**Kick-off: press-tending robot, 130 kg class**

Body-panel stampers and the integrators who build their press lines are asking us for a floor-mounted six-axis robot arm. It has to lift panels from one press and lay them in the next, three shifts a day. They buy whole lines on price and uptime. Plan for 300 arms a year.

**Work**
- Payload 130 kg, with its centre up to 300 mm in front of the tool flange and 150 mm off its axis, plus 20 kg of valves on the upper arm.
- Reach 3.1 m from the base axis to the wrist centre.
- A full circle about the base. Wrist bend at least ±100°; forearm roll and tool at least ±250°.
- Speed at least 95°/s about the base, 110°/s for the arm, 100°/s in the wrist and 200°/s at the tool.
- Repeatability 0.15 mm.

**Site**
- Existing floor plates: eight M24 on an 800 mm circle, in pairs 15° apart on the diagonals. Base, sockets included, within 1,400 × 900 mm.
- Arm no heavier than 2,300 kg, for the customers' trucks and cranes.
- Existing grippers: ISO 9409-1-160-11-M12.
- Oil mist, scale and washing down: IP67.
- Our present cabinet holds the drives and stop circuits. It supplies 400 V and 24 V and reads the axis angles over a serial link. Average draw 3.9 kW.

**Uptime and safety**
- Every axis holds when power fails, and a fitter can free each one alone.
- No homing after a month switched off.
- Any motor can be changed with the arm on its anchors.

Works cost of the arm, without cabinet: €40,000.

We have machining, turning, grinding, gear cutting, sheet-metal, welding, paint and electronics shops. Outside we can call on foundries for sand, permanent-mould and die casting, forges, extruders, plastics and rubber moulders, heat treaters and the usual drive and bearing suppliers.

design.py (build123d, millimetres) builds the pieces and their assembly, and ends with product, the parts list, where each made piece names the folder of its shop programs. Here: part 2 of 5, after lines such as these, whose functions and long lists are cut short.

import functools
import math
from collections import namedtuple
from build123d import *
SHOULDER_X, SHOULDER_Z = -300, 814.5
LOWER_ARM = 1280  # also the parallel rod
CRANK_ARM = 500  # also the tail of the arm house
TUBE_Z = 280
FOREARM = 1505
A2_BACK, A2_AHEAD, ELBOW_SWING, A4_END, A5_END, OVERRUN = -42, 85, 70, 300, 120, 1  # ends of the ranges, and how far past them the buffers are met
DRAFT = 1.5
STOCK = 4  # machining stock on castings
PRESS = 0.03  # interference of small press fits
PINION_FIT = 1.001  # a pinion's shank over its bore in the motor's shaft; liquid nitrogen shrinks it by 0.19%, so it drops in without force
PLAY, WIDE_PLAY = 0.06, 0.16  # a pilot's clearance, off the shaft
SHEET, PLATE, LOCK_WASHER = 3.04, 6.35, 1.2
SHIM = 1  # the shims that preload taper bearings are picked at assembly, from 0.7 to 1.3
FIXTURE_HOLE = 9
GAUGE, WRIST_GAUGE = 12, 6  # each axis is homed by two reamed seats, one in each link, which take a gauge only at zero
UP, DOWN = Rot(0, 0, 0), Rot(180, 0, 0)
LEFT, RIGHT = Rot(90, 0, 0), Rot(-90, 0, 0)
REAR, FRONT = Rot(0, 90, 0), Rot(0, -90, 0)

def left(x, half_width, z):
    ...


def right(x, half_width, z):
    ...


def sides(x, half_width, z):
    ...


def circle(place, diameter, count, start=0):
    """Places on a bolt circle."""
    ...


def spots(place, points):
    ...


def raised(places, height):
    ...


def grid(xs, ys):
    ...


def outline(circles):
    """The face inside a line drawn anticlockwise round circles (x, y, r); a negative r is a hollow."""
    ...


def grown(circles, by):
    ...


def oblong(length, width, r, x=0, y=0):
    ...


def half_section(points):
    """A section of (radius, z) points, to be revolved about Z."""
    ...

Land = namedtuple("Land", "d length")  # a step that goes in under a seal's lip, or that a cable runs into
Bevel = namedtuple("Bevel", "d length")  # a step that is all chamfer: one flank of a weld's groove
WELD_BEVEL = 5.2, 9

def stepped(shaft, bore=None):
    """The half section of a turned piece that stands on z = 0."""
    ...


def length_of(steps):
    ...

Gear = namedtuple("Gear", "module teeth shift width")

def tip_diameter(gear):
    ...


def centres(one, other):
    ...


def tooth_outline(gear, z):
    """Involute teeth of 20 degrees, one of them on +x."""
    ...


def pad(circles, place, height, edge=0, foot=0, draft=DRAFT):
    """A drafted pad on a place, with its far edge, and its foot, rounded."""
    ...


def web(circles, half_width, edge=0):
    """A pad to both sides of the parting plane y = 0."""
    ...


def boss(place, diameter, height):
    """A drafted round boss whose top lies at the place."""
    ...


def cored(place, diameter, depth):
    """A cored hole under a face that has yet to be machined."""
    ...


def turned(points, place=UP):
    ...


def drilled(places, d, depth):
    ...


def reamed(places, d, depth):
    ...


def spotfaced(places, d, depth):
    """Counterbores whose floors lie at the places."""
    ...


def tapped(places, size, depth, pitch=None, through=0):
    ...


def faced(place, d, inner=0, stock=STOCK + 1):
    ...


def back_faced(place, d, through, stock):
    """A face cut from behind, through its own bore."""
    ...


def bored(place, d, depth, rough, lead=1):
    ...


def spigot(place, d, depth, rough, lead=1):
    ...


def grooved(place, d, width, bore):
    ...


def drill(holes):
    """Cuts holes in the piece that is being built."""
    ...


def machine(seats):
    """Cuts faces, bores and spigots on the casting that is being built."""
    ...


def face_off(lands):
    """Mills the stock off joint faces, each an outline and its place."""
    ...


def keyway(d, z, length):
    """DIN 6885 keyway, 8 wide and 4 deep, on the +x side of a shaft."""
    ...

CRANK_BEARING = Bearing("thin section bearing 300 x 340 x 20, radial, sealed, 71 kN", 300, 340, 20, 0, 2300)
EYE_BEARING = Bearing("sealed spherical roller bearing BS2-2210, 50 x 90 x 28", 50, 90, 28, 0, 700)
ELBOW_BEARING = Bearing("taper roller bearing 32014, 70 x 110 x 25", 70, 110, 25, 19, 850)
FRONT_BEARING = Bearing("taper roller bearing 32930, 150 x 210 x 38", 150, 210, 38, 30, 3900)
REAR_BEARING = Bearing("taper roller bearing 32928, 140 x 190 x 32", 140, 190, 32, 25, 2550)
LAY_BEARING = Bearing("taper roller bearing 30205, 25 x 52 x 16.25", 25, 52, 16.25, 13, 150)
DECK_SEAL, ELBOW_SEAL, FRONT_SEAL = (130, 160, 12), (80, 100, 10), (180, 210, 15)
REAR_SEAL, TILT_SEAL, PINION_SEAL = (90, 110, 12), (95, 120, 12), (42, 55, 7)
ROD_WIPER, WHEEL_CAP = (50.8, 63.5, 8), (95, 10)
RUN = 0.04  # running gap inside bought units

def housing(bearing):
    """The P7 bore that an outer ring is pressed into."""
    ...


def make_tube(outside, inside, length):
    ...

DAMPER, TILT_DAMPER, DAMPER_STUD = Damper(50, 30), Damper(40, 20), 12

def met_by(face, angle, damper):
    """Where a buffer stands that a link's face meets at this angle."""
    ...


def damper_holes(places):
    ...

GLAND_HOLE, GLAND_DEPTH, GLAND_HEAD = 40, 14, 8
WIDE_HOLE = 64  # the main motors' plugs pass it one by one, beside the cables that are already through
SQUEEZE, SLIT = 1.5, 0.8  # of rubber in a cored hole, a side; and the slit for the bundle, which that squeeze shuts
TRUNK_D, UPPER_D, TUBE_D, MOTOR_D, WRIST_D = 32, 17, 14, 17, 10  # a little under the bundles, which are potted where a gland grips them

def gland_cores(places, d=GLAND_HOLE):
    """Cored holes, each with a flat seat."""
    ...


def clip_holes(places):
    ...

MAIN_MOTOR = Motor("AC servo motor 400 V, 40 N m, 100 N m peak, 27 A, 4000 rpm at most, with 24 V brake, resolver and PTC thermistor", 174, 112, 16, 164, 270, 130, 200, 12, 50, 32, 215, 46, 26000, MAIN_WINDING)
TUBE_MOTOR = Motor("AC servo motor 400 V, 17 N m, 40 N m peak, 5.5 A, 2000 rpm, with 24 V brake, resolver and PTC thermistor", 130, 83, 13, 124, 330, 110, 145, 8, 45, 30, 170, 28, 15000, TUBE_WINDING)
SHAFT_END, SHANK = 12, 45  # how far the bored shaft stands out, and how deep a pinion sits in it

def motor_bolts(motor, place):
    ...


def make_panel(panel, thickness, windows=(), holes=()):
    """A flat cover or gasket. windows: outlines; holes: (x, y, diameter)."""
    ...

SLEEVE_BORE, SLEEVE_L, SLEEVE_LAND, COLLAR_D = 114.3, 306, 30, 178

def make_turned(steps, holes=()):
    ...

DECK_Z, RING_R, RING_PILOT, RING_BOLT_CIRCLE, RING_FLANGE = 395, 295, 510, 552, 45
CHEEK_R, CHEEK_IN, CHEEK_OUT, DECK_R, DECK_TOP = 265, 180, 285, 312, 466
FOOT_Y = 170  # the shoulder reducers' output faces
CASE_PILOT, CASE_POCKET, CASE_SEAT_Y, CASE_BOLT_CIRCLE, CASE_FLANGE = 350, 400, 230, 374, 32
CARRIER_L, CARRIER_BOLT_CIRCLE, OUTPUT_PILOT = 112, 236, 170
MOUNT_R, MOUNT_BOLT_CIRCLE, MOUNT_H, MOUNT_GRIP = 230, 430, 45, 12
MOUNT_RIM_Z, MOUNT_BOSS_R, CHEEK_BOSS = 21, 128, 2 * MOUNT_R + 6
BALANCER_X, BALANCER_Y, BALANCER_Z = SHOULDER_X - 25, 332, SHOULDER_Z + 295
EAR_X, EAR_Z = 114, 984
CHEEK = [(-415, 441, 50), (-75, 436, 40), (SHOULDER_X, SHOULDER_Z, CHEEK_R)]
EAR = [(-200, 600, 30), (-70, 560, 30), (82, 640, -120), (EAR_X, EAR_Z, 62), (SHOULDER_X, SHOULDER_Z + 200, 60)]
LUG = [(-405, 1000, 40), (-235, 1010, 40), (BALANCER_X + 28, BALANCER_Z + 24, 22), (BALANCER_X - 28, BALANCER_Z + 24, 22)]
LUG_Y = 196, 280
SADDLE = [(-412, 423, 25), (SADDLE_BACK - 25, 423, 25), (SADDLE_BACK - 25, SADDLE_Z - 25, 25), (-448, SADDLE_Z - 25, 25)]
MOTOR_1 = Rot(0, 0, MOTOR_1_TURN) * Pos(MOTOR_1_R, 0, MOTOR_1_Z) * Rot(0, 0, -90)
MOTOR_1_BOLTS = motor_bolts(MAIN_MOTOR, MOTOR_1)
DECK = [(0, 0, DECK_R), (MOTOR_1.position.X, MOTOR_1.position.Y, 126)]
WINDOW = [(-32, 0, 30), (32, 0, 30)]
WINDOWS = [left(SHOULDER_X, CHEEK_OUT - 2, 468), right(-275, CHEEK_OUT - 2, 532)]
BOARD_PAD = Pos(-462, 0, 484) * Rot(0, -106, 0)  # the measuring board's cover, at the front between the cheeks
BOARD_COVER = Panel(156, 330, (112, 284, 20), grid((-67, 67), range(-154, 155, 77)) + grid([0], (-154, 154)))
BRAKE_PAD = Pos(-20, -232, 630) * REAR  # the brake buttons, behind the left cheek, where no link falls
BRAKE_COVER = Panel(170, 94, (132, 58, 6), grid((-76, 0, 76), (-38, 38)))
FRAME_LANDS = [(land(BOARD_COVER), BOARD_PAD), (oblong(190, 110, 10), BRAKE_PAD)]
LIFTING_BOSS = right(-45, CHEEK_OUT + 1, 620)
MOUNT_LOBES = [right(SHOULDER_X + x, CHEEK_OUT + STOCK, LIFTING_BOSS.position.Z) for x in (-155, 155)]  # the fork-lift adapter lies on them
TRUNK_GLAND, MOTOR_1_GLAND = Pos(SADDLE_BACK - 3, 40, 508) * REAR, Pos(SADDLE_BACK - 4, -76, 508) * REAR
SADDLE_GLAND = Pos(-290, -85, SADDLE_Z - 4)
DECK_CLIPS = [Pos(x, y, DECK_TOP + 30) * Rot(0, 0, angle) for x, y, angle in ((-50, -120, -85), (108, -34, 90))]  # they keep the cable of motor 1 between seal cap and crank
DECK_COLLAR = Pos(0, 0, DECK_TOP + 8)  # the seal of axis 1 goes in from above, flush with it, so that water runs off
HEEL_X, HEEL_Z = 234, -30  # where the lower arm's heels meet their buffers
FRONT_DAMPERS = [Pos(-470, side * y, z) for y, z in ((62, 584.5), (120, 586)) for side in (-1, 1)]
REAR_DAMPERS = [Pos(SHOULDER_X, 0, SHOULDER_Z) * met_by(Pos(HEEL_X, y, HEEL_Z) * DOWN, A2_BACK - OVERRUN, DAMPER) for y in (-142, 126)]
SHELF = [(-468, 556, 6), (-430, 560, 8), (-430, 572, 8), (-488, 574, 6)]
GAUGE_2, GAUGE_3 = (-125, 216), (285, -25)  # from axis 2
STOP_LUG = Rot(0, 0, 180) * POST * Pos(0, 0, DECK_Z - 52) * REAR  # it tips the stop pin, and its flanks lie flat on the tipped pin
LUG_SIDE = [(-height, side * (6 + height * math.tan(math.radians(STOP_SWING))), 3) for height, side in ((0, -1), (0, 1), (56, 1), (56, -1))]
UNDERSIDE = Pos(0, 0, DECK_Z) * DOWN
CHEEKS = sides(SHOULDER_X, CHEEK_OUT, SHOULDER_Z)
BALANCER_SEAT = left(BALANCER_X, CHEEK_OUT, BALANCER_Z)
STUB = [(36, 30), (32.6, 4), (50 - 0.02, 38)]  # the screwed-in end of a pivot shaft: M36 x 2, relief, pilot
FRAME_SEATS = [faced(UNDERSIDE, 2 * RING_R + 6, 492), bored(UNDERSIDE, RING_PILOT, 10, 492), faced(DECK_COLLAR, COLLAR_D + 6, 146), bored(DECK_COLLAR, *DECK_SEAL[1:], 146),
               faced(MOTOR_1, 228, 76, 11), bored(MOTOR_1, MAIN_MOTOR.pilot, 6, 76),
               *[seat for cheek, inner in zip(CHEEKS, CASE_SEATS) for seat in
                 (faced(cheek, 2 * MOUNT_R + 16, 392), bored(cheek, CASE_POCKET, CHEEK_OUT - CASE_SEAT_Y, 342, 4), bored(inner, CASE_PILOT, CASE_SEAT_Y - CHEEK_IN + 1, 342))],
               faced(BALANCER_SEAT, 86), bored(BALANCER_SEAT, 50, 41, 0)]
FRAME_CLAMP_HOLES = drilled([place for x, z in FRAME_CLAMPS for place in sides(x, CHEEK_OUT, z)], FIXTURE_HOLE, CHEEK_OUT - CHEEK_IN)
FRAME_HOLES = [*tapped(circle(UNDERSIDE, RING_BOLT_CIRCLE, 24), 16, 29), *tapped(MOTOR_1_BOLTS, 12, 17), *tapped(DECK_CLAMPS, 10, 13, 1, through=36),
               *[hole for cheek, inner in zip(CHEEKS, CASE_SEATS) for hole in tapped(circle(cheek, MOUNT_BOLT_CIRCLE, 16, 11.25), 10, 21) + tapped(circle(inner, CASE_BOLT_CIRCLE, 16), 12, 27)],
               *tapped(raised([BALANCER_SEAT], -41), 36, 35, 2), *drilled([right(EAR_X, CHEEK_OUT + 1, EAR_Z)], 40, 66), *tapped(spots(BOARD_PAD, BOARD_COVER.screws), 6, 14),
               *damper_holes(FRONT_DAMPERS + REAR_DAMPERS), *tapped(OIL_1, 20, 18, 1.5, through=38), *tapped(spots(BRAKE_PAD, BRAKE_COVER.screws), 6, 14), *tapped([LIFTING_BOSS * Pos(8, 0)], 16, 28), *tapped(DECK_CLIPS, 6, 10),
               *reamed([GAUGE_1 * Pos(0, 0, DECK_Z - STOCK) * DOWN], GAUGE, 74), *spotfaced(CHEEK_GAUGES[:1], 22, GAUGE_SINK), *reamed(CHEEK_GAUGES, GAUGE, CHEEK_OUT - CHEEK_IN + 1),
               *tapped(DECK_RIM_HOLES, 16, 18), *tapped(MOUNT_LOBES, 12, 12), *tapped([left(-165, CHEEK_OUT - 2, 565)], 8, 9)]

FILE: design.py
@functools.cache
def frame_casting():
    with BuildPart() as skin:
        add(pad(DECK, Pos(0, 0, DECK_Z - STOCK), 79, 22))
        add(pad(oblong(900, 200, 20, y=DECK_TOP - 100), LEFT, DECK_R - 3.5, draft=1) + pad(oblong(900, 200, 20, y=100 - DECK_TOP), RIGHT, DECK_R - 3.5, draft=1), mode=Mode.INTERSECT)
        cheek = pad(CHEEK, left(0, CHEEK_IN, 0), CHEEK_OUT - CHEEK_IN - 2, 20, 10)
        add([cheek, cheek.mirror(Plane.XZ)])
        add(web(SADDLE, 230))
        add(pad(LUG, left(0, LUG_Y[0], 0), LUG_Y[1] - LUG_Y[0], 12, 8))
        add(pad(EAR, left(0, 224, 0), 56, 16, 8).mirror(Plane.XZ))
        add([boss(place, CHEEK_BOSS, 10) for place in raised(CHEEKS, STOCK)])
        add([boss(BALANCER_SEAT * Pos(0, 0, STOCK), 72, 12), boss(right(EAR_X, CHEEK_OUT + 1, EAR_Z), 84, 10)])
        add(boss(BALANCER_SEAT * Pos(0, 0, -36) * DOWN, 38, 42), mode=Mode.SUBTRACT)
        add(pad(oblong(BOARD_COVER.length + 4, BOARD_COVER.width + 4, 14), BOARD_PAD * Pos(0, 0, -22), 22 + STOCK))
        add(pad(oblong(60, BRAKE_COVER.length + 12, 8, STOCK - 30), left(BRAKE_PAD.position.X, CHEEK_IN + 1, BRAKE_PAD.position.Z), 101))
        add(pad(oblong(60, 56, 12), LIFTING_BOSS * Pos(0, 0, -60), 60, 4))
        extrude(outline(LUG_SIDE).moved(STOP_LUG), 22, both=True)
        add([web(SHELF, 150), boss(DECK_COLLAR * Pos(0, 0, STOCK), COLLAR_D, 16)])
        add([boss(place, 22, 35) for place in DECK_CLIPS] + [boss(place, 44, 10) for place in MOUNT_LOBES])
        add([boss(place, DAMPER.d + 4, height) for places, height in ((FRONT_DAMPERS, 15), (REAR_DAMPERS, 100)) for place in places])
    with BuildPart() as room:
        extrude(outline(grown(SADDLE, -18)).moved(LEFT), 210, both=True)
        add([Solid.extrude(outline([(-420, 452, 25), (-80, 452, 25), (-80, 745, 25), (-508, 730, 25)]).moved(left(0, y, 0)), (0, -67, 0)) for y in (198, -265)])
        add(cored(CHEEKS[0], 2 * MOUNT_R + 16, 2 * CHEEK_OUT), mode=Mode.SUBTRACT)
        add(boss(Pos(0, 0, DECK_TOP + 2), 2 * DECK_R - 36, 90), mode=Mode.SUBTRACT)
        for panel, place in ((BOARD_COVER, BOARD_PAD), (BRAKE_COVER, BRAKE_PAD)):
            extrude(outline(oblong(*panel.opening)).moved(place * Pos(0, 0, STOCK + 1)), -50)
        for window in WINDOWS:
            extrude(outline(WINDOW).moved(window * Pos(0, 0, 1)), -25)
        revolve(half_section([(0, DECK_Z - 5), (246, DECK_Z - 5), (246, 416), (232, 430), (0, 430)]), Axis.Z)
        add([boss(place * DOWN, 28, 10) for place in raised(MOTOR_1_BOLTS[2:], -33)], mode=Mode.SUBTRACT)  # they keep the screws' holes blind
        add([cored(UNDERSIDE, 146, 85), cored(MOTOR_1 * Pos(0, 0, 6), 76, 50)])
        add(pad([(-392, 1032, 18), (-232, 1040, 18), (SHOULDER_X, 1052, 22)], left(0, CHEEK_IN - 1, 0), 46, 10))
        add(gland_cores([TRUNK_GLAND, MOTOR_1_GLAND], WIDE_HOLE) + gland_cores([SADDLE_GLAND]))
        add([turned([(0, 5), (196, 5), (196, -51), (171, -51), (171, -106), (0, -106)], cheek) for cheek in CHEEKS])
    return skin.part, room.part


def make_casting(casting, seats, holes, lands=()):
    skin, room = casting
    with BuildPart() as part:
        add(skin)
        add(room, mode=Mode.SUBTRACT)
        machine(seats)
        face_off(lands)
        drill(holes)
    return part.part


def make_frame():
    return make_casting(frame_casting(), FRAME_SEATS, FRAME_HOLES + FRAME_CLAMP_HOLES, FRAME_LANDS)


PLUG_HOLE_X, PLUG_DEPTH, PLUG_LIP, PLUG_SQUEEZE = -20, 23, 4, 1


def make_window_plug():
    with BuildPart() as part:
        add(pad(grown(WINDOW, 6), UP, PLUG_LIP, 2))
        extrude(outline(grown(WINDOW, PLUG_SQUEEZE)), PLUG_LIP - PLUG_DEPTH)
        add(pad(grown(WINDOW, PLUG_SQUEEZE), Pos(0, 0, PLUG_LIP - PLUG_DEPTH) * DOWN, PLUG_LIP, draft=30))  # the lead-in springs out behind the wall
        add(pad(grown(WINDOW, -7), Pos(0, 0, -PLUG_DEPTH), PLUG_DEPTH - 1), mode=Mode.SUBTRACT)
        add(boss(Pos(PLUG_HOLE_X, 0, -8) * DOWN, MOTOR_D + 10, 8))
        with Locations((PLUG_HOLE_X, 0)):
            Cylinder(MOTOR_D / 2, 40, mode=Mode.SUBTRACT)
            Box(SLIT, 50, 2 * PLUG_DEPTH, align=(Align.CENTER, Align.MAX, Align.CENTER), mode=Mode.SUBTRACT)  # it opens round the motor's lead
    return part.part


Board = namedtuple("Board", "length width holes")  # on standoffs behind its cover
MEASURING_BOARD = Board(96, 240, grid((-43, 43), (-100, 0, 100)))
CELL_Y, CELL_HOLES = -100, [(23.25, -6), (-23.25, 6)]  # the holder of the backup cell, size AA, and the holes for its tie
BRAKE_BOARD = Board(124, 54, grid((-52, 52), (-21, 21)))
BOARD_T, STANDOFF, STANDOFF_HOLE = 1.6, 12, 5
BEHIND_COVER = Pos(0, 0, SHEET - STANDOFF) * Rot(0, 180, 0)  # a board's underside faces its cover
BUTTONS, BUTTON_RING, BUTTON_GROOVE, BUTTON_NUT = grid((-36, 0, 36), (-14, 14)), (12, 1.5), 1.15, (12, 14, 2.5)
LINK_NETS, BRAKE_SUPPLY_NETS = ["+24V", "GND", "TX+", "TX-", "RX+", "RX-", "SCREEN"], ["+24VB", "RELEASE", "0V", "0V", "PTC0", "PTC6"]
BRAKE_AMPS = (0.9, 0.9, 0.9, 0.6, 0.45, 0.45)


def resolver_nets(axis):
    """Three twisted pairs and the screen's drain wire."""
    return [f"{winding}_{end}" for winding in (f"EXC{(axis + 2) // 3}", f"SIN{axis}", f"COS{axis}") for end in "PN"] + ["SCREEN"]


def standoff_holes(board):
    return reamed(spots(Pos(0, 0, SHEET), board.holes), STANDOFF_HOLE - PRESS, 5)


def board_cover_blank():
    return make_panel(BOARD_COVER, SHEET)


def brake_cover_blank():
    return make_panel(BRAKE_COVER, SHEET, holes=[(x, y, 12.4) for x, y in BUTTONS])


def make_board_cover():
    with BuildPart() as part:
        add(board_cover_blank())
        drill(standoff_holes(MEASURING_BOARD))
    return part.part


def make_brake_cover():
    with BuildPart() as part:
        add(brake_cover_blank())
        drill(standoff_holes(BRAKE_BOARD))
    return part.part


def make_board(board, small_holes=()):
    with BuildPart() as part:
        with BuildSketch():
            Rectangle(board.length, board.width)
            with Locations(*board.holes):
                Circle(1.6, mode=Mode.SUBTRACT)
            for hole in small_holes:
                with Locations(hole):
                    Circle(1.3, mode=Mode.SUBTRACT)
        extrude(amount=BOARD_T)
    return part.part


def make_measuring_board():
    return make_board(MEASURING_BOARD, [(x, CELL_Y + y) for x, y in CELL_HOLES])


def make_brake_board():
    return make_board(BRAKE_BOARD)


def make_brake_button():
    with BuildPart() as part:
        Box(19, 19, STANDOFF - SHEET, align=(Align.CENTER, Align.CENTER, Align.MIN))
        add(Solid.make_cylinder(8, BUTTON_GROOVE).moved(Pos(0, 0, STANDOFF - SHEET) * DOWN), mode=Mode.SUBTRACT)
        revolve(half_section([(0, 0), (6, 0), (6, STANDOFF + 3), (5, STANDOFF + 3), (5, STANDOFF + 2), (0, STANDOFF + 2)]), Axis.Z)  # sunk in its collar, so that no knock frees a brake
    return part.part


# ---------------------------------------------------------------- shoulder drives: a reducer's output face lies on z = 0, its motor toward +z
def make_shoulder_carrier():
    pilot = (OUTPUT_PILOT - PLAY) / 2
    with BuildPart() as part:
        revolve(half_section([(0, -8), (pilot, -8), (pilot, 0), (148, 0), (148, 42), (138, 42), (138, 78), (148, 78), (148, CARRIER_L), (20, CARRIER_L), (20, 30), (0, 30)]), Axis.Z)
        with BuildSketch(Plane.XY.offset(CARRIER_L)):  # the spur gears of the three eccentric shafts
            with PolarLocations(60, 3, 15):
                Circle(43)
        extrude(amount=15)
        drill(drilled(circle(Pos(0, 0, CARRIER_L), CARRIER_BOLT_CIRCLE, 12), 17.5, CARRIER_L))
    return part.part


def make_shoulder_case():
    pilot, seat = (CASE_PILOT - PLAY) / 2, CASE_SEAT_Y - FOOT_Y
    with BuildPart() as part:
        revolve(half_section([(148 + RUN, 14), (pilot - 1, 14), (pilot, 15), (pilot, seat), (198, seat), (198, seat + CASE_FLANGE), (172, seat + CASE_FLANGE), (172, 104), (148 + RUN, 104),
                              (148 + RUN, 78 - RUN), (138 + RUN, 78 - RUN), (138 + RUN, 42 + RUN), (148 + RUN, 42 + RUN)]), Axis.Z)
        drill(drilled(circle(Pos(0, 0, seat + CASE_FLANGE), CASE_BOLT_CIRCLE, 16), 13.5, CASE_FLANGE))
    return part.part


MOUNT_PLUGS = circle(Pos(0, 0, 29), 344, 2, 90)
LEVEL_PLUGS = [Rot(0, 0, angle) * Pos(172, 0, 24) for angle in (30, 150)]
MOUNT_SEATS = [faced(Pos(0, 0, -8) * DOWN, 416, 360), spigot(Pos(0, 0, -8) * DOWN, CASE_POCKET - WIDE_PLAY, 8, 2 * MOUNT_R + 4),
               faced(Pos(0, 0, MOUNT_H), 262, 120), bored(Pos(0, 0, MOUNT_H), MAIN_MOTOR.pilot, 31, 120)]
MOUNT_BOLTS, MOUNT_COUNTERBORE = circle(Pos(0, 0, MOUNT_GRIP), MOUNT_BOLT_CIRCLE, 16, 11.25), 18
MOUNT_MOUTHS = [bored(place, MOUNT_COUNTERBORE, 2, 0, 1.2) for place in raised(MOUNT_BOLTS, MOUNT_RIM_Z + 1 - MOUNT_GRIP)]  # the counterbores' chamfers
MOUNT_HOLES = [*spotfaced(MOUNT_BOLTS, MOUNT_COUNTERBORE, 11), *drilled(MOUNT_BOLTS, 11, MOUNT_GRIP),
               *tapped(motor_bolts(MAIN_MOTOR, Pos(0, 0, MOUNT_H)), 12, 17), *tapped(MOUNT_PLUGS, 20, 26, 1.5), *spotfaced(LEVEL_PLUGS, 18, 5), *tapped(LEVEL_PLUGS, 10, 11, 1, through=18)]


@functools.cache
def mount_casting():
    with BuildPart() as skin:
        revolve(half_section([(0, 15), (135, 15), (184, 6), (186, -12), (204, -12), (205, -STOCK), (MOUNT_R + 0.5, -STOCK), (MOUNT_R, 17), (MOUNT_R - 4, MOUNT_RIM_Z), (200, MOUNT_RIM_Z + 1),
                              (134, 33), (MOUNT_BOSS_R + 1, 37), (MOUNT_BOSS_R, MOUNT_H + STOCK), (0, MOUNT_H + STOCK)]), Axis.Z)
    with BuildPart() as room:
        revolve(half_section([(0, 14), (60, 14), (61.5, MOUNT_H + 5), (0, MOUNT_H + 5)]), Axis.Z)
    return skin.part, room.part


def make_motor_mount():
    return make_casting(mount_casting(), MOUNT_SEATS + MOUNT_MOUTHS, MOUNT_HOLES)


# ---------------------------------------------------------------- lower arm: about axis 2, the elbow on +z
ARM_ROWS = [(140, 196, 44, 158), (330, 224, 44, 158), (520, 214, 44, 151), (710, 195, 46, 151), (825, 178, 49, 151), (920, 161, 52, 154), (1010, 143, 56, 168), (1100, 122, 60, 182),
            (1190, 98, 65, 185), (LOWER_ARM, 70, 70, 186)]  # z, front, back, half width
ARM_WALL = 14
ARM_FOOT = [(0, 0, 205), (0, 292, 40), (-170, 268, 48)]
HEEL = [(150, HEEL_Z + 14.5, 18), (HEEL_X + 16, HEEL_Z + 14.5, 18), (130, 100, 30)]
APRON = oblong(60, 150, 8, -218, 208)  # it ties the legs, and lands on the front buffers
FOOT_LEFT_IN, FOOT_RIGHT_IN, FOOT_RIGHT_OUT, ARM_FLOOR = 128, 92, 164, 275
FOOT_FACES, FOOT_BOSSES = [left(0, FOOT_Y, 0), right(0, FOOT_RIGHT_OUT, 0)], (320, 370)
FORK_IN, FORK_OUT, FORK_FLOOR, ELBOW_R = 128, 190, 1090, 76
ELBOW_CUP_Y, CRANK_BEARING_Y = 146, 120
CRANK_FLOAT = 2  # the crank bearings' outer rings slide in the arm, so that each reducer alone locates its link
ELBOW_EYES = sides(0, FORK_OUT, LOWER_ARM)
ARM_GLANDS = [Pos(-95, -85, ARM_FLOOR + 2) * DOWN, Pos(-68, -90, FORK_FLOOR - 2)]
ROD_DEPTH = 82
CRANK_BED = Pos(CRANK_ARM, 0) * Rot(0, 85 - ELBOW_SWING, 0) * Pos(-170, 0, -ROD_DEPTH / 2)  # the floor of the crank's slot, which the rod would meet 5 degrees past its range
ARM_DAMPERS = [met_by(CRANK_BED, ELBOW_SWING + OVERRUN, DAMPER), Pos(57, 0, 1030) * REAR]  # for the crank and for the tail
Angle = namedtuple("Angle", "width foot leg angle screws")  # a bent sheet: its foot runs along +x to the bend
BEND_R, GUARD_CORNER = 4, 8
CABLE_GUARD, GUARD_AT = Angle(150, 84, 92, 100, [(11, -50), (11, 10)]), Pos(-95, -40, FORK_FLOOR) * Rot(0, 0, 180)
ARM_CLAMPS = [(-165, 215), (20, 225), (-50, 1150)]
ARM_SEATS = [faced(left(0, FOOT_Y, 0), 330, 160), bored(left(0, FOOT_Y, 0), OUTPUT_PILOT, 10, 160),
             faced(right(0, FOOT_RIGHT_OUT, 0), 380, 326), bored(right(0, FOOT_RIGHT_OUT, 0), CRANK_BEARING.outside + 0.04, FOOT_RIGHT_OUT - CRANK_BEARING_Y + CRANK_FLOAT, 326),
             *[seat for eye in ELBOW_EYES for seat in (faced(eye, 160, 92), bored(eye, housing(ELBOW_BEARING), FORK_OUT - ELBOW_CUP_Y, 92),
                                                       bored(eye * Pos(0, 0, ELBOW_CUP_Y - FORK_OUT), ELBOW_SEAL[1], ELBOW_CUP_Y - FORK_IN + 1, 92))]]
ARM_CLAMP_HOLES = drilled([place for x, z in ARM_CLAMPS for place in sides(x, FORK_OUT, z)], FIXTURE_HOLE, 100)
ARM_HOLES = [*tapped(circle(left(0, FOOT_Y, 0), CARRIER_BOLT_CIRCLE, 12), 16, 31, through=34.5), *damper_holes(ARM_DAMPERS),
             *tapped(spots(GUARD_AT, CABLE_GUARD.screws), 8, 15), *reamed([right(GAUGE_2[0], 163, GAUGE_2[1])], GAUGE, 20)]


def arm_section(z, front, back, half, wall=0):
    """The lower arm's section: round corners, and draft to both sides of y = 0."""
    lean, nose, heel, crown = half * math.tan(math.radians(DRAFT)), 50, 30, 400
    side = [(lean + nose - front, nose - half, nose), (back - heel - lean, heel - half, heel)]
    circles = [*side, (back - crown, 0, crown), *[(x, -y, r) for x, y, r in side[::-1]], (crown - front, 0, crown)]
    return outline(grown(circles, -wall)).moved(Pos(0, 0, z))


@functools.cache
def arm_casting():
    with BuildPart() as skin:
        loft([arm_section(*row) for row in ARM_ROWS])
        add([web(ARM_FOOT, 163, 12), web(HEEL, 162, 6), boss(ARM_DAMPERS[0], DAMPER.d + 4, 34)])
        add([boss(place, d, height) for place, d, height in zip(raised(FOOT_FACES, STOCK), FOOT_BOSSES, (15, 10))])
        add([boss(eye, 2 * ELBOW_R, 80) for eye in raised(ELBOW_EYES, STOCK)])
    with BuildPart() as room:
        loft([arm_section(*row, ARM_WALL) for row in ARM_ROWS])
        with Locations((0, 0, (ARM_FLOOR + FORK_FLOOR) / 2)):
            Box(600, 600, FORK_FLOOR - ARM_FLOOR - 36, mode=Mode.INTERSECT)
        for x, z in ((-90, ARM_FLOOR), (-30, FORK_FLOOR - 20)):  # core windows
            extrude(outline(oblong(110, 100, 30, x, 10)).moved(Pos(0, 0, z - 5)), 30)
        extrude(outline(oblong(ARM_FLOOR + 230, FOOT_LEFT_IN + FOOT_RIGHT_IN, 14, (230 - ARM_FLOOR) / 2, (FOOT_RIGHT_IN - FOOT_LEFT_IN) / 2)).moved(REAR), 275, both=True)
        extrude(outline(APRON).moved(LEFT), 140, both=True, mode=Mode.SUBTRACT)
        extrude(outline(oblong(290, 2 * FORK_IN, 12, -FORK_FLOOR - 145)).moved(REAR), 135, both=True)
        add([cored(left(0, FOOT_Y, 0), 160, 50), cored(right(0, FOOT_RIGHT_OUT, 0), 326, 80), *[cored(eye, 92, 70) for eye in ELBOW_EYES], *gland_cores(ARM_GLANDS)])
    return skin.part, room.part


def make_lower_arm():
    return make_casting(arm_casting(), ARM_SEATS, ARM_HOLES + ARM_CLAMP_HOLES)


def make_angle(angle):
    with BuildPart() as part:
        with BuildLine(Plane.XZ):
            foot = Line((0, SHEET / 2), (angle.foot, SHEET / 2))
            bend = JernArc(foot @ 1, foot % 1, BEND_R + SHEET / 2, angle.angle)
            Line(bend @ 1, bend @ 1 + (bend % 1) * angle.leg)
        with BuildSketch(Plane.YZ):
            Rectangle(angle.width, SHEET, align=(Align.CENTER, Align.MIN))
        sweep()
        corners = part.edges().filter_by(lambda edge: abs(edge.length - SHEET) < 0.001)
        fillet([*corners.sort_by(Axis.Z)[-2:], *corners.sort_by_distance((0, 0, 0))[:2]], GUARD_CORNER)
        drill(drilled(spots(Pos(0, 0, SHEET), angle.screws), 9, SHEET))
    return part.part


def make_cable_guard():
    return make_angle(CABLE_GUARD)


HUB_Y, HUB_D, HUB_BORES, HUB_SEAT = 120, 120, (84, 82), 60  # the arm house's hubs, left and right
ELBOW_NECK = 66.8
EYE_R, EYE_SEAT = 62, EYE_BEARING.width
JOURNAL = (EYE_BEARING.bore + 0.02, EYE_SEAT - 0.5)  # short, so that the end washer clamps the ring
ELBOW_END = [(ELBOW_BEARING.bore + 0.02, 22), (ELBOW_NECK, 4), (70, 12)]  # journal, relief and M70 x 2
ELBOW_LAND, COLLAR = ELBOW_CUP_Y - HUB_Y - 1, (94, 6)
ELBOW_END_Y = HUB_Y + ELBOW_LAND + length_of(ELBOW_END)
# one shaft, shrunk into both hubs, from the right bearing out to the balancer's eye
ELBOW_SHAFT = [*ELBOW_END[::-1], (ELBOW_SEAL[0], ELBOW_LAND), (HUB_BORES[1] + 2 * PRESS, 2 * HUB_Y - HUB_SEAT), (HUB_BORES[0] + 2 * PRESS, HUB_SEAT), COLLAR,
               (ELBOW_SEAL[0], ELBOW_LAND - COLLAR[1]), *ELBOW_END, (ELBOW_NECK, BALANCER_Y - EYE_SEAT / 2 - ELBOW_END_Y), JOURNAL]
BALANCER_PIN = [*STUB, (62, BALANCER_Y - EYE_SEAT / 2 - CHEEK_OUT), JOURNAL]
PIN_FLATS, PIN_FLATS_L = 55, 26  # for the spanner that tightens it to 700 N m
ELBOW_CAP = [(ELBOW_BEARING.outside + 0.03, 5), (124, 6)], None
OPEN_ELBOW_CAP = ELBOW_CAP[0], [(ELBOW_NECK + 0.6, 11)]
CAP_PORT = Pos(0, 47, 11)  # for the grease gun, and for a puller
CAP_HOLES = tapped([CAP_PORT], 10, 13, 1)
END_WASHER = [(62, 9), (112, 5)], [(13.5, 14)]  # it also covers the eye's bearing


def end_thread(shaft):
    """For the end washer's screw."""
    return tapped([Pos(0, 0, length_of(shaft))], 12, 26)


def make_elbow_shaft():
    return make_turned([ELBOW_SHAFT], end_thread(ELBOW_SHAFT))


def make_balancer_pin():
    with BuildPart() as part:
        add(make_turned([BALANCER_PIN], end_thread(BALANCER_PIN)))
        with BuildSketch(Plane.XY.offset(length_of(BALANCER_PIN[:-1]))):
            with GridLocations(PIN_FLATS + 10, 0, 2, 1):
                Rectangle(10, 40)
        extrude(amount=-PIN_FLATS_L, mode=Mode.SUBTRACT)
    return part.part


def make_elbow_cap():
    return make_turned(ELBOW_CAP, CAP_HOLES)


def make_open_elbow_cap():
    return make_turned(OPEN_ELBOW_CAP, CAP_HOLES)


def make_end_washer():
    return make_turned(END_WASHER)


# ---------------------------------------------------------------- crank and parallel rod
CLEVIS_IN, CLEVIS_OUT, CLEVIS_BORE = 36, 72, 62
CRANK_WEB = [(0, -34, 131), (285, -105, 42), (CRANK_ARM, 0, 56), (300, 312, -300)]
CRANK_FORK = [(290, -72, 72), (CRANK_ARM, 0, EYE_R + 2)]
CRANK_SLOT = [(CRANK_ARM, 0, 72), (CRANK_ARM, 100, 72), (300, 70, 40)]  # the rod's swing


def clevis_seats():
    return [bored(side, CLEVIS_BORE, CLEVIS_OUT - CLEVIS_IN + 1, 54) for side in sides(CRANK_ARM, CLEVIS_OUT, 0)]


CLAMP_Y, CLAMP_STEP, CLAMP_GRIP = CRANK_BEARING_Y + 2 * CRANK_BEARING.width, 268, 4  # a ring clamps both inner rings against the hub's shoulder
CLAMP_RING = [(314, 9)], [(CLAMP_STEP + 0.4, CLAMP_GRIP), (294, 5)]
CLAMP_BOLTS = circle(UP, 282, 12, 15)
CLAMP_RING_HOLES = drilled(raised(CLAMP_BOLTS, CLAMP_GRIP), 5.5, CLAMP_GRIP)
CLAMP_SEAT = right(0, CLAMP_Y - 0.1, 0)  # short, so that the ring bears on the bearings
CRANK_SEATS = [faced(right(0, FOOT_Y, 0), 320, 160), spigot(right(0, FOOT_Y, 0), CLAMP_STEP, FOOT_Y - CLAMP_SEAT.position.Y, 320),
               spigot(CLAMP_SEAT, CRANK_BEARING.bore + 0.06, CLAMP_SEAT.position.Y - CRANK_BEARING_Y, 320), bored(right(0, FOOT_Y, 0), OUTPUT_PILOT, 10, 160), *clevis_seats()]
CRANK_CLAMPS = [(190, -70), (330, -70)]
CRANK_CLAMP_HOLES = drilled([place for x, z in CRANK_CLAMPS for place in sides(x, CLEVIS_OUT, z)], FIXTURE_HOLE, CLEVIS_OUT + 1)
CRANK_HOLES = [*tapped(circle(right(0, FOOT_Y, 0), CARRIER_BOLT_CIRCLE, 12), 16, 31, through=34.5), *tapped([CLAMP_SEAT * bolt for bolt in CLAMP_BOLTS], 5, 14),
               *reamed([right(GAUGE_3[0], CLEVIS_OUT, GAUGE_3[1])], GAUGE, 20)]


@functools.cache
def crank_casting():
    with BuildPart() as skin:
        add(web(CRANK_WEB, 45, 12))
        add(web(CRANK_FORK, CLEVIS_OUT, 12))
        add(turned([(0, 30), (104, 30), (108, 48), (150, 70), (157, 84), (154, FOOT_Y + STOCK), (0, FOOT_Y + STOCK)], RIGHT))  # the hub
    with BuildPart() as room:
        add(turned([(0, -46), (80, -46), (80, 56), (126, 84), (126, 120), (118, 128), (80, 128), (80, FOOT_Y + 5), (0, FOOT_Y + 5)], RIGHT))
        extrude(outline(CRANK_SLOT).moved(LEFT), CLEVIS_IN, both=True)
        with Locations(CRANK_BED):
            Box(120, 2 * CLEVIS_IN, 40, align=(Align.CENTER, Align.CENTER, Align.MIN))
        extrude(outline([(40, -55, 52), (285, -75, 46), (362, -62, 24)]).moved(LEFT), 25, both=True)
        extrude(outline(oblong(160, 130, 10, CRANK_ARM + 25, -65)).moved(LEFT), CLEVIS_IN, both=True)
        add(cored(left(CRANK_ARM, CLEVIS_OUT - STOCK, 0), 54, 2 * CLEVIS_OUT - 3))
    return skin.part, room.part


def make_crank():
    return make_casting(crank_casting(), CRANK_SEATS, CRANK_HOLES + CRANK_CLAMP_HOLES)


def make_clamp_ring():
    return make_turned(CLAMP_RING, CLAMP_RING_HOLES)


ROD_HALF, EYE_HALF = 28, 22
CIRCLIP_GROOVE = 93.5
ROD_HOLE_Z = (115, LOWER_ARM - 115)


def eye_seats(z):
    """An eye for the spherical roller bearing, between a shoulder and a circlip on its left."""
    mouth = left(0, EYE_HALF, z)
    return [bored(mouth, EYE_BEARING.outside - 0.02, EYE_HALF + EYE_SEAT / 2, 78), grooved(left(0, EYE_SEAT / 2, z), CIRCLIP_GROOVE, 3.15, EYE_BEARING.outside)]


def eye_core(z):
    return turned([(0, -EYE_HALF - 1), (41, -EYE_HALF - 1), (40, 0), (41, EYE_HALF + 1), (0, EYE_HALF + 1)], left(0, 0, z))


ROD_SEATS = eye_seats(0) + eye_seats(LOWER_ARM)
ROD_HOLES = drilled([left(0, ROD_HALF, z) for z in ROD_HOLE_Z], 24, 2 * ROD_HALF)


@functools.cache
def rod_casting():
    with BuildPart() as skin:
        add(web(oblong(ROD_DEPTH, LOWER_ARM - 100, 12, y=LOWER_ARM / 2), ROD_HALF, 8))
        add([web([(0, z, EYE_R), (0, z + way * 70, 34)], EYE_HALF, 5) for z, way in ((0, 1), (LOWER_ARM, -1))])
    with BuildPart() as room:
        add([pad([(0, 170 - LOWER_ARM / 2, 20), (0, LOWER_ARM / 2 - 170, 20)], side * DOWN, 17, 6, draft=12) for side in sides(0, ROD_HALF + 1, LOWER_ARM / 2)])
        add([eye_core(0), eye_core(LOWER_ARM)])
    return skin.part, room.part


def make_parallel_rod():
    return make_casting(rod_casting(), ROD_SEATS, ROD_HOLES)


CLEVIS_REACH = CLEVIS_OUT - EYE_SEAT / 2
ROD_PIN = [(CLEVIS_BORE + 0.08, CLEVIS_REACH), (EYE_BEARING.bore - 0.01, EYE_SEAT + 30)], None
ROD_PIN_HOLES = tapped([Pos(0, 0, length_of(ROD_PIN[0]))], 16, 32) + tapped([DOWN], 16, 24)  # for the screw, and for a puller
PIN_SLEEVE = [(CLEVIS_BORE - 0.02, CLEVIS_REACH)], [(17.5, CLEVIS_REACH - 32), (EYE_BEARING.bore + 0.02, 32)]
PIN_SLEEVE_HOLES = spotfaced([Pos(0, 0, 14) * DOWN], 26, 14)


def make_rod_pin():
    return make_turned(ROD_PIN, ROD_PIN_HOLES)


def make_pin_sleeve():
    return make_turned(PIN_SLEEVE, PIN_SLEEVE_HOLES)


# ---------------------------------------------------------------- balancer: the can hangs along -z from the eye on the elbow axis
CAN_D, CAN_WALL, CAN_TOP, CAN_L = 215.9, 6.35, -86, 634  # tube 8 1/2 x 1/4 inch
CAN_BORE, CAN_END = CAN_D - 2 * CAN_WALL, CAN_TOP - CAN_L
HEAD_SPIGOT, CAN_PLAY, SPRING_GUIDE = 28, 1, 96
HEAD_PIN = 12, 30  # can and head are reamed together before the springs go in, and stay a marked pair
HEAD_PINS = [Rot(0, 0, 30 + 60 * k) * Pos(CAN_D / 2, 0, CAN_TOP - 16) * REAR for k in range(6)]
HEAD_SEATS = [faced(Pos(0, 0, CAN_TOP - HEAD_SPIGOT) * DOWN, 220, 0, 8), spigot(Pos(0, 0, CAN_TOP - HEAD_SPIGOT) * DOWN, CAN_BORE - CAN_PLAY, HEAD_SPIGOT, 220), *eye_seats(0)]
HEAD_PORT = Pos(0, -70, CAN_TOP + 24)  # the can is greased through it
# to fit or remove the balancer, two M12 x 90 in place of the blanking screws bear on the piston: they take the springs' force and set the span
JACK_PORTS = spots(Pos(0, 0, CAN_TOP + 24), [(-50, 40), (50, -40)])
HEAD_HOLES = [*reamed(HEAD_PINS, HEAD_PIN[0] - PRESS, HEAD_PIN[1]), *tapped([HEAD_PORT], 10, 13, 1, through=53),
              *drilled([port * DOWN for port in raised(JACK_PORTS, -24 - HEAD_SPIGOT)], 13, 22), *tapped(JACK_PORTS, 12, 34)]
CAN_HOLES = reamed([Pos(0, 0, -CAN_END) * pin for pin in HEAD_PINS], HEAD_PIN[0] - PRESS, 12)
PISTON_ROD_D, PISTON_ROD_L, EAR_L = 50.8, 600, 232
CAN_BOTTOM = [(96, 8), (CAN_D, 3), Bevel(CAN_D, WELD_BEVEL[1]), (CAN_BORE - CAN_PLAY, 10), (SPRING_GUIDE, 24)], [ROD_WIPER[1:], (60, 46)]  # with the can's end a groove of 60 degrees, backed by the spigot
SPRING_FLOOR = CAN_END + 10
ROD_BUSH = [(60 + 2 * PRESS, 46), (70, 4)], [(PISTON_ROD_D + 0.14, 50)]
RING_SEAT = 190
PISTON = [(SPRING_GUIDE, 20), (198, 6), (RING_SEAT, 13), (RING_SEAT + 1.4, 3)], [(88, 12), (PISTON_ROD_D + 0.04, 8), (22, 22)]
PISTON_HOLES = spotfaced([Pos(0, 0, 34)], 33, 8)
GUIDE_RING = [(CAN_BORE - CAN_PLAY, 12.8)], [(RING_SEAT, 12.8)]  # it snaps over the piston's bead
STOP_TUBE_L = 206  # it guides the springs, and keeps them off solid; the arm's buffers are met 4.5 degrees before it
STOP_TUBE = [(95.25, STOP_TUBE_L), (88 + 2 * PRESS, 11)], [(82.55, STOP_TUBE_L + 11)]
PISTON_ROD_HOLES = tapped([DOWN], 24, 46) + tapped([Pos(0, 0, PISTON_ROD_L)], 20, 42)
Spring = namedtuple("Spring", "wire outside coils free")
# 33 N/mm together: 9 kN with the arm upright, 18 kN at full reach. The middle one is wound left-handed, so that they guide each other
OUTER_SPRING, MIDDLE_SPRING, INNER_SPRING = Spring(18, 198, 10.5, 830), Spring(14, 156, 14, 830), Spring(11, 122, 18.5, 830)
EAR_SEATS = [*eye_seats(0), faced(Pos(0, 0, EAR_L), 56)]
EAR_HOLES = tapped([Pos(0, 0, EAR_L)], 24, 46)


@functools.cache
def head_casting():
    with BuildPart() as skin:
        revolve(half_section([(0, -130), (105, -130), (106, CAN_TOP - 5), (CAN_D / 2, CAN_TOP - 3), (CAN_D / 2, -73), (CAN_D / 2 - 15, -58), (0, -58)]), Axis.Z)
        add(web(oblong(260, 57, 5, y=CAN_TOP - 4.5), 120), mode=Mode.INTERSECT)
        add(web([(-72, -70, 10), (72, -70, 10), (0, 0, EYE_R)], EYE_HALF, 5))
    return skin.part, eye_core(0)


def make_balancer_head():
    return make_casting(head_casting(), HEAD_SEATS, HEAD_HOLES)


@functools.cache
def ear_casting():
    with BuildPart() as skin:
        add(web([(0, 0, EYE_R), (0, 85, 20)], EYE_HALF, 5))
        revolve(half_section([(0, 52), (18, 54), (29, 80), (29, EAR_L - 12), (24, EAR_L + 3), (0, EAR_L + 4)]), Axis.Z)
    return skin.part, eye_core(0)


def make_balancer_ear():
    return make_casting(ear_casting(), EAR_SEATS, EAR_HOLES)


def make_balancer_can():
    with BuildPart() as part:
        add(make_tube(CAN_D, CAN_BORE, CAN_L))
        drill(CAN_HOLES)
    return part.part


def make_can_bottom():
    return make_turned(CAN_BOTTOM)


def make_rod_bush():
    return make_turned(ROD_BUSH)


def make_piston():
    return make_turned(PISTON, PISTON_HOLES)


def make_guide_ring():
    return make_turned(GUIDE_RING)


def make_stop_tube():
    return make_turned(STOP_TUBE)


def make_piston_rod():
    with BuildPart() as part:
        Cylinder(PISTON_ROD_D / 2, PISTON_ROD_L, align=(Align.CENTER, Align.CENTER, Align.MIN))
        drill(PISTON_ROD_HOLES)
    return part.part


def make_spring(spring):
    """A coil spring with closed and ground ends, drawn as a tube"""
    return make_tube(spring.outside, spring.outside - 2 * spring.wire, SPRING_L)


# ---------------------------------------------------------------- arm house: about the elbow, the tube along -x at TUBE_Z
HOUSE_FRONT, GEAR_WALL_X, GEAR_FLOOR_X, GEAR_SPLIT_X, GEAR_COVER_H = -150, 225, 247, 305, 64
FRONT_CUP_X, REAR_CUP_X = -92, 221
MOTOR_PINION, LAY_WHEEL = Gear(1.5, 17, 0, 22), Gear(1.5, 135, 0, 18)
LAY_PINION, TUBE_WHEEL = Gear(2.5, 14, 0.3, 46), Gear(2.5, 117, -0.3, 40)
LAY_TURN, MOTOR_4_TURN = -107, -19  # from the tube to the layshaft, and on to the motor, as seen from behind with 0 straight down
LAY_AT = Vector(centres(LAY_PINION, TUBE_WHEEL), 0).rotate(Axis.Z, LAY_TURN)
MOTOR_4_AT = LAY_AT + Vector(centres(MOTOR_PINION, LAY_WHEEL), 0).rotate(Axis.Z, MOTOR_4_TURN)

TUBE_WHEEL_X = REAR_CUP_X + REAR_BEARING.width + SHIM
SHIMS = {"Tube": (140, 160), "Lay": (40, 50), "Tilt": (100, 120)}
LAY_X, LAY_HUB = TUBE_WHEEL_X - 2, 26
LAY_END_X = LAY_X + LAY_PINION.width + LAY_HUB
GEAR_CASE = [(0, 0, 185), (LAY_AT.X, LAY_AT.Y, 132), (MOTOR_4_AT.X, MOTOR_4_AT.Y, 132 + MOTOR_4_AT.Y - LAY_AT.Y)]
GEAR_RIM = 24
PEDESTAL = [(0, 0, 72), (130, -32, -40), (255, -192, -200), (CRANK_ARM, 0, EYE_R + 4), (300, 145, -60), (205, 230, 30), (-100, 230, 30)]
SIDE_POCKET = [(35, 92, 28), (135, 84, 28)]
CASE_GUSSET, CASE_RIB = [(221, 150, 16), (276, 108, 16), (276, 215, 16), (221, 215, 16)], [(192, TUBE_Z, 22), (226, TUBE_Z, 22)]  # on the right, they blend the gear case into the house


def behind(x, at=Vector()):
    """A place across the tube's axis that looks to the rear."""
    return Pos(x, 0, TUBE_Z) * REAR * Pos(at)


def around(circles, inset, count, start=0):
    """Points evenly spaced round an outline."""
    rim = outline(grown(circles, -inset)).outer_wire()
    return [(round(point.X), round(point.Y)) for point in (rim.position_at((k + start) / count) for k in range(count))]


GEAR_SCREWS, GEAR_DOWELS = around(GEAR_CASE, 12, 12), around(GEAR_CASE, 12, 2, 1 / 12)
GEAR_COVER_GRIP = 20
MOTOR_4 = behind(GEAR_WALL_X, MOTOR_4_AT) * DOWN
OIL_4 = [behind(GEAR_WALL_X - STOCK, Vector(u, v)) * DOWN for u, v in ((-110, -205), (60, 126))]
TOP_BOSS_X, TOP_BOSS_Z = (-12, 184), 419
HOUSE_HUBS = sides(0, HUB_Y, 0)
HOUSE_CLIPS = [left(x, CLEVIS_OUT - 1, z) * Rot(0, 0, -90) for x, z in ((250, 40), (365, 32))]
MOTOR_GUARD, MOTOR_GUARD_AT = Angle(290, 34, 92, 90, [(11, -115), (11, 115)]), left(55, CLEVIS_OUT, 172) * Rot(0, 0, -90)
MESH_PLAY = 0.6  # motor 4 is slid into mesh before its screws are tightened
# the stop of axis 4: a block lies half in a track in the gear case's floor and half in one in the tube wheel, and each gives half of the travel
TRACK_R, TRACK_W, TRACK_DEPTH, BLOCK_ARC, BLOCK_T = 117, 19.05, 9.5, 10, 25.4
BLOCK_SWING = A4_END / 2 + OVERRUN
HOUSE_CLAMPS = [(-30, 120), (285, 45)]
HOUSE_SEATS = [faced(behind(HOUSE_FRONT) * DOWN, 262, 184), bored(behind(HOUSE_FRONT) * DOWN, housing(FRONT_BEARING), FRONT_CUP_X - HOUSE_FRONT, 184),
               bored(behind(GEAR_FLOOR_X), housing(REAR_BEARING), GEAR_FLOOR_X - REAR_CUP_X, 172),
               bored(behind(GEAR_FLOOR_X, LAY_AT), housing(LAY_BEARING), GEAR_FLOOR_X - LAY_X + LAY_BEARING.width, 0),
               bored(behind(GEAR_FLOOR_X, MOTOR_4_AT), TUBE_MOTOR.pilot + MESH_PLAY, 27, 102, 0), back_faced(MOTOR_4, 168, TUBE_MOTOR.pilot, 6),
               *[seat for hub, d in zip(HOUSE_HUBS, HUB_BORES) for seat in (faced(hub, HUB_D + 10, 74), bored(hub, d, HUB_SEAT, 74))], *clevis_seats()]
HOUSE_LANDS = [(grown(GEAR_CASE, 3), behind(GEAR_SPLIT_X))]
HOUSE_CLAMP_HOLES = drilled([place for x, z in HOUSE_CLAMPS for place in sides(x, CLEVIS_OUT, z)], FIXTURE_HOLE, CLEVIS_OUT + 1)
HOUSE_HOLES = [*tapped(spots(behind(GEAR_SPLIT_X), GEAR_SCREWS), 8, 18), *reamed(spots(behind(GEAR_SPLIT_X), GEAR_DOWELS), 8, 12), *tapped(motor_bolts(TUBE_MOTOR, MOTOR_4), 8, 14),
               *tapped(OIL_4, 20, 18, 1.5, through=28), *clip_holes(HOUSE_CLIPS), *reamed([Pos(HOUSE_FRONT + 15, 0, TUBE_Z + 126)], WRIST_GAUGE, 10),
               *tapped([right(x, CLEVIS_OUT, 155) for x in (-75, -45, 150, 180)], 8, 10),
               *tapped(spots(MOTOR_GUARD_AT, MOTOR_GUARD.screws), 8, 16), *tapped([Pos(x, y, TOP_BOSS_Z) for x in TOP_BOSS_X for y in (-50, 50)], 12, 20)]


@functools.cache
def house_casting():
    with BuildPart() as skin:
        add(web(PEDESTAL, CLEVIS_OUT, 12))
        split(bisect_by=Plane.YZ.offset(CRANK_ARM + 57), keep=Keep.BOTTOM)  # a flat to stand on
        add(turned([(0, HOUSE_FRONT - STOCK), (120, HOUSE_FRONT - STOCK), (126, HOUSE_FRONT + 4), (126, -50), (110, 20), (110, GEAR_WALL_X), (0, GEAR_WALL_X)], behind(0)))
        add(pad(GEAR_CASE, behind(GEAR_WALL_X - STOCK), GEAR_SPLIT_X - GEAR_WALL_X + 2 * STOCK, foot=6, draft=0))
        add([web(oblong(46, 110, 10, x, TOP_BOSS_Z - 55), 70, 6) for x in TOP_BOSS_X])
        add([boss(hub, HUB_D, 60) for hub in raised(HOUSE_HUBS, STOCK)])
        add([pad(side, left(0, CLEVIS_OUT - 20, 0), height, 10).mirror(Plane.XZ) for side, height in ((CASE_GUSSET, 48), (CASE_RIB, 72))])
        add(pad(oblong(66, 80, 6), right(264, 172, TUBE_Z), 14))  # a pad to rest on
        pocket = pad([(x, -z, r) for x, z, r in SIDE_POCKET], right(0, -CLEVIS_OUT - 1, 0), 7, draft=20)
        add([pocket, pocket.mirror(Plane.XZ)], mode=Mode.SUBTRACT)
    with BuildPart() as room:
        add(turned([(0, HOUSE_FRONT - 5), (101, HOUSE_FRONT - 5), (101, FRONT_CUP_X - STOCK), (93, FRONT_CUP_X - STOCK), (93, 190), (86, 205), (86, GEAR_SPLIT_X), (0, GEAR_SPLIT_X)], behind(0)))
        add(pad(grown(GEAR_CASE, -GEAR_RIM), behind(GEAR_FLOOR_X), GEAR_SPLIT_X - GEAR_FLOOR_X + 5, foot=4, draft=0))
        add(cored(MOTOR_4, 102, 30))
        extrude(outline([(-50, 68, 20), (225, 46, 20), (185, 154, 20), (-60, 154, 20)]).moved(LEFT), 52, both=True)  # dry, and open toward the tail
        extrude(outline([(215, 52, 20), (283, 48, 24)]).moved(LEFT), 50, both=True)
        extrude(outline([(283, 48, 18), (335, 48, 18)]).moved(LEFT), 30, both=True)
        extrude(outline([(0, 0, 50), (20, 70, 30)]).moved(LEFT), 34, both=True)
        add([cored(HOUSE_HUBS[0], 74, 2 * HUB_Y + 5), cored(left(0, HUB_Y - HUB_SEAT - STOCK, 0), 90, 2 * (HUB_Y - HUB_SEAT) - 3)])
        extrude(outline(oblong(300, 170, 20, CRANK_ARM - 25, 5)).moved(LEFT), CLEVIS_IN, both=True)
        add(cored(left(CRANK_ARM, CLEVIS_OUT - STOCK, 0), 54, 2 * CLEVIS_OUT - 3))
    return skin.part, room.part


def arc_slot(half_angle, width, height):
    with BuildPart() as part:
        with BuildSketch():
            SlotArc(Edge.make_circle(TRACK_R, start_angle=-half_angle, end_angle=half_angle), width)
        extrude(amount=height, dir=(0, 0, 1))
    return part.part


def stop_track(face):
    return arc_slot(BLOCK_SWING + BLOCK_ARC, TRACK_W, TRACK_DEPTH).moved(face * DOWN)


def make_stop_block():
    return arc_slot(BLOCK_ARC, TRACK_W - 0.5, BLOCK_T)


def make_arm_house():
    with BuildPart() as part:
        add(make_casting(house_casting(), HOUSE_SEATS, HOUSE_CLAMP_HOLES + HOUSE_HOLES, HOUSE_LANDS))
        add(stop_track(behind(GEAR_FLOOR_X)), mode=Mode.SUBTRACT)
    return part.part


# the gear cover lies on z = 0
COVER_BOSS_Z, COVER_SEAL_Z = 23, 29
COVER_GLAND = Pos(0, 0, GEAR_COVER_H)
GEAR_COVER_SEATS = [bored(Pos(LAY_AT.X, LAY_AT.Y, COVER_BOSS_Z) * DOWN, housing(LAY_BEARING), LAY_END_X + LAY_BEARING.width + SHIM - GEAR_SPLIT_X - COVER_BOSS_Z, 43),
                    bored(Pos(0, 0, COVER_SEAL_Z) * DOWN, REAR_SEAL[1], REAR_SEAL[2], 94)]
SEAT_STOCK = 1.5  # on the floors of the covers' notches, which are spot-faced for the screws' heads
# one dowel locates the cover in a reamed hole; the other only keeps it from turning, in a slot along their line
DOWEL_HOLE, DOWEL_DEPTH, DOWEL_FLOAT = 8.02, 10, 1
DOWEL_SLOT = [(side * DOWEL_FLOAT, 0, DOWEL_HOLE / 2) for side in (-1, 1)]
DOWEL_SLOT_AT = Plane(GEAR_DOWELS[1], x_dir=Vector(GEAR_DOWELS[1]) - Vector(GEAR_DOWELS[0]), z_dir=(0, 0, -1)).location


def cover_holes(points, grip, d, seat):
    places = spots(Pos(0, 0, grip), points)
    return spotfaced(places, seat, SEAT_STOCK) + drilled(places, d, grip)


GEAR_COVER_HOLES = [*cover_holes(GEAR_SCREWS, GEAR_COVER_GRIP, 9, 14), *reamed([Pos(GEAR_DOWELS[0]) * DOWN], DOWEL_HOLE, DOWEL_DEPTH), *drilled([COVER_GLAND], GLAND_HOLE, 16)]


def screw_notches(circles, points, r, z):
    """From each of a cover's screws out through its wall, over a seat at the height z."""
    rim = outline(circles).outer_wire()
    outward = [rim.closest_points(Vector(x, y))[0] - Vector(x, y) for x, y in points]
    return [pad([(0, 0, r), (24, 0, r + 3)], Pos(x, y, z + SEAT_STOCK) * Rot(0, 0, math.degrees(math.atan2(out.Y, out.X))), 70, draft=-2) for (x, y), out in zip(points, outward)]


@functools.cache
def gear_cover_casting():
    with BuildPart() as skin:
        add(pad(GEAR_CASE, Pos(0, 0, -STOCK), GEAR_COVER_H + STOCK, 36, draft=3))
        add(screw_notches(GEAR_CASE, GEAR_SCREWS, 7.5, GEAR_COVER_GRIP), mode=Mode.SUBTRACT)
    with BuildPart() as room:
        add(pad(grown(GEAR_CASE, 1 - GEAR_RIM), Pos(0, 0, -5), GEAR_COVER_H - 7, 20, draft=3))
        add([boss(Pos(LAY_AT.X, LAY_AT.Y, COVER_BOSS_Z) * DOWN, 76, 40), boss(Pos(0, 0, COVER_SEAL_Z) * DOWN, 132, 40)], mode=Mode.SUBTRACT)
        add([boss(Pos(0, 0, 49), 96, 30), boss(Pos(LAY_AT.X, LAY_AT.Y, 52), 44, 34)])
    return skin.part, room.part


def make_cover(casting, seats, holes):
    with BuildPart() as part:
        add(make_casting(casting, seats, []))
        split(bisect_by=Plane.XY)
        drill(holes)
    return part.part


def make_gear_cover():
    with BuildPart() as part:
        add(make_cover(gear_cover_casting(), GEAR_COVER_SEATS, GEAR_COVER_HOLES))
        extrude(outline(DOWEL_SLOT).moved(DOWEL_SLOT_AT), -DOWEL_DEPTH, mode=Mode.SUBTRACT)
    return part.part


# ---------------------------------------------------------------- gears of axis 4
TUBE_ROOT_X, TUBE_BOLT_CIRCLE, WHEEL_BOLT_CIRCLE, WHEEL_PILOT, WHEEL_GRIP = -166, 116, 118, 96, 28
TUBE_SHAFT = ([(FRONT_SEAL[0], FRONT_CUP_X - FRONT_BEARING.width - TUBE_ROOT_X), (FRONT_BEARING.bore + 0.04, FRONT_BEARING.width), (144, REAR_CUP_X - FRONT_CUP_X),
               (REAR_BEARING.bore + 0.04, REAR_BEARING.width + SHIM)], [(88.9, TUBE_WHEEL_X - TUBE_ROOT_X - 8), (WHEEL_PILOT, 8)])
TUBE_SHAFT_HOLES = [*tapped(circle(DOWN, TUBE_BOLT_CIRCLE, 12, 15), 12, 27), *reamed([DOWN * Pos(75, 0)], 8, 12), *tapped(circle(Pos(0, 0, TUBE_WHEEL_X - TUBE_ROOT_X), WHEEL_BOLT_CIRCLE, 12, 15), 10, 21),
                    *reamed([Pos(WHEEL_BOLT_CIRCLE / 2, 0, TUBE_WHEEL_X - TUBE_ROOT_X)], 8, 12)]
TUBE_WHEEL_BLANK = [(WHEEL_PILOT - 0.03, 6), (tip_diameter(TUBE_WHEEL), TUBE_WHEEL.width), Land(REAR_SEAL[0], 56)], [(70, 102)]
TUBE_WHEEL_FACE = Pos(0, 0, 6) * DOWN
TUBE_WHEEL_BOLTS = circle(Pos(0, 0, 6 + WHEEL_GRIP), WHEEL_BOLT_CIRCLE, 12, 15)
TUBE_WHEEL_HOLES = [*spotfaced(TUBE_WHEEL_BOLTS, 18, TUBE_WHEEL.width - WHEEL_GRIP), *drilled(TUBE_WHEEL_BOLTS, 11, WHEEL_GRIP), *drilled([Pos(WHEEL_BOLT_CIRCLE / 2, 0, 6) * DOWN], 8.2, 10)]
LAY_JOURNAL = (LAY_BEARING.bore + 0.02, 14)
LAYSHAFT_BLANK = [LAY_JOURNAL, (tip_diameter(LAY_PINION), LAY_PINION.width), (28 + 0.04, LAY_HUB), LAY_JOURNAL], None
LAY_KEY = 28, 14 + LAY_PINION.width + LAY_HUB / 2, 22  # shaft, place, length
LAY_WHEEL_BLANK = [(56, 2), (tip_diameter(LAY_WHEEL), LAY_WHEEL.width), (40, LAY_HUB - LAY_WHEEL.width - 2)], [(28, LAY_HUB)]
HOB_RELIEF = 21.5, 18
MOTOR_PINION_BLANK = [(PINION_FIT * TUBE_MOTOR.shank, SHANK), (36, LAY_X + LAY_PINION.width - GEAR_WALL_X - SHAFT_END - HOB_RELIEF[1]), HOB_RELIEF, (tip_diameter(MOTOR_PINION), MOTOR_PINION.width)], None


def teeth_start(gear, blank):
    """Where on its blank a gear's teeth begin."""
    return length_of(blank[0][:blank[0].index((tip_diameter(gear), gear.width))])


def make_gear(gear, blank, holes=(), key=None):
    start = teeth_start(gear, blank)
    level = Plane.XY.offset(start)
    rim = Wire.make_circle(tip_diameter(gear) / 2 - 2.4 * gear.module, level)
    with BuildPart() as part:
        revolve(stepped(*blank), Axis.Z)
        drill(holes)
        if key:
            add(keyway(*key), mode=Mode.SUBTRACT)
        add(Solid.extrude(Face(Wire.make_circle(tip_diameter(gear), level), [rim]), (0, 0, gear.width)), mode=Mode.SUBTRACT)
        add(Solid.extrude(Face(tooth_outline(gear, start), [rim]), (0, 0, gear.width)))
    return part.part


def make_tube_shaft():
    return make_turned(TUBE_SHAFT, TUBE_SHAFT_HOLES)


def make_tube_wheel():
    with BuildPart() as part:
        add(make_gear(TUBE_WHEEL, TUBE_WHEEL_BLANK, TUBE_WHEEL_HOLES))
        add(stop_track(TUBE_WHEEL_FACE), mode=Mode.SUBTRACT)
    return part.part


def make_layshaft():
    return make_gear(LAY_PINION, LAYSHAFT_BLANK, key=LAY_KEY)


def make_lay_wheel():
    with BuildPart() as part:
        add(make_gear(LAY_WHEEL, LAY_WHEEL_BLANK))
        Box(LAY_KEY[0] / 2 + 3.3, 8, LAY_HUB, align=(Align.MIN, Align.CENTER, Align.MIN), mode=Mode.SUBTRACT)  # DIN 6885
    return part.part


def make_motor_pinion():
    return make_gear(MOTOR_PINION, MOTOR_PINION_BLANK)


# ---------------------------------------------------------------- arm tube and extender: z runs forward from the rear joint face
TUBE_R, TUBE_BORE, FLANGE_R, FLANGE_T, FLANGE_BOLT_CIRCLE, FLANGE_PILOT, FLANGE_GRIP = 84, 146, 115, 32, 202, 170, 29
MID_FLANGE_X, WRIST_L = -580, 500
TUBE_L, EXTENDER_L = TUBE_ROOT_X - MID_FLANGE_X, FOREARM - WRIST_L + MID_FLANGE_X
TUBE_LIP, TUBE_GRIP, PILOT_L = 12, 27, 6
RIB_Z, RIB_L, RIB_Y = 212, 220, TUBE_R + 3


def flange_bolts(place):
    return circle(place, FLANGE_BOLT_CIRCLE, 12, 15)


def flange_dowel(place):
    return [place * Pos(FLANGE_BOLT_CIRCLE / 2, 0)]


def flange_line(z, way):
    """A flange's outline from the tube to its joint face at z."""
    return [(TUBE_R, z - way * (FLANGE_T + 24)), (TUBE_R + 2, z - way * (FLANGE_T + 8)), (TUBE_R + 6, z - way * (FLANGE_T + 2.5)), (FLANGE_R - 3, z - way * (FLANGE_T - 1)), (FLANGE_R, z - way * (FLANGE_T - 4))]


def ribs(x, width, y):
    """Along both sides of a tube."""
    return [pad(oblong(width, RIB_L, 6), side, y - 55, 2) for side in sides(x, 55, RIB_Z)]


def side_ribs():
    return [rib for x in (-46, 46) for rib in ribs(x, 14, 75.5)]
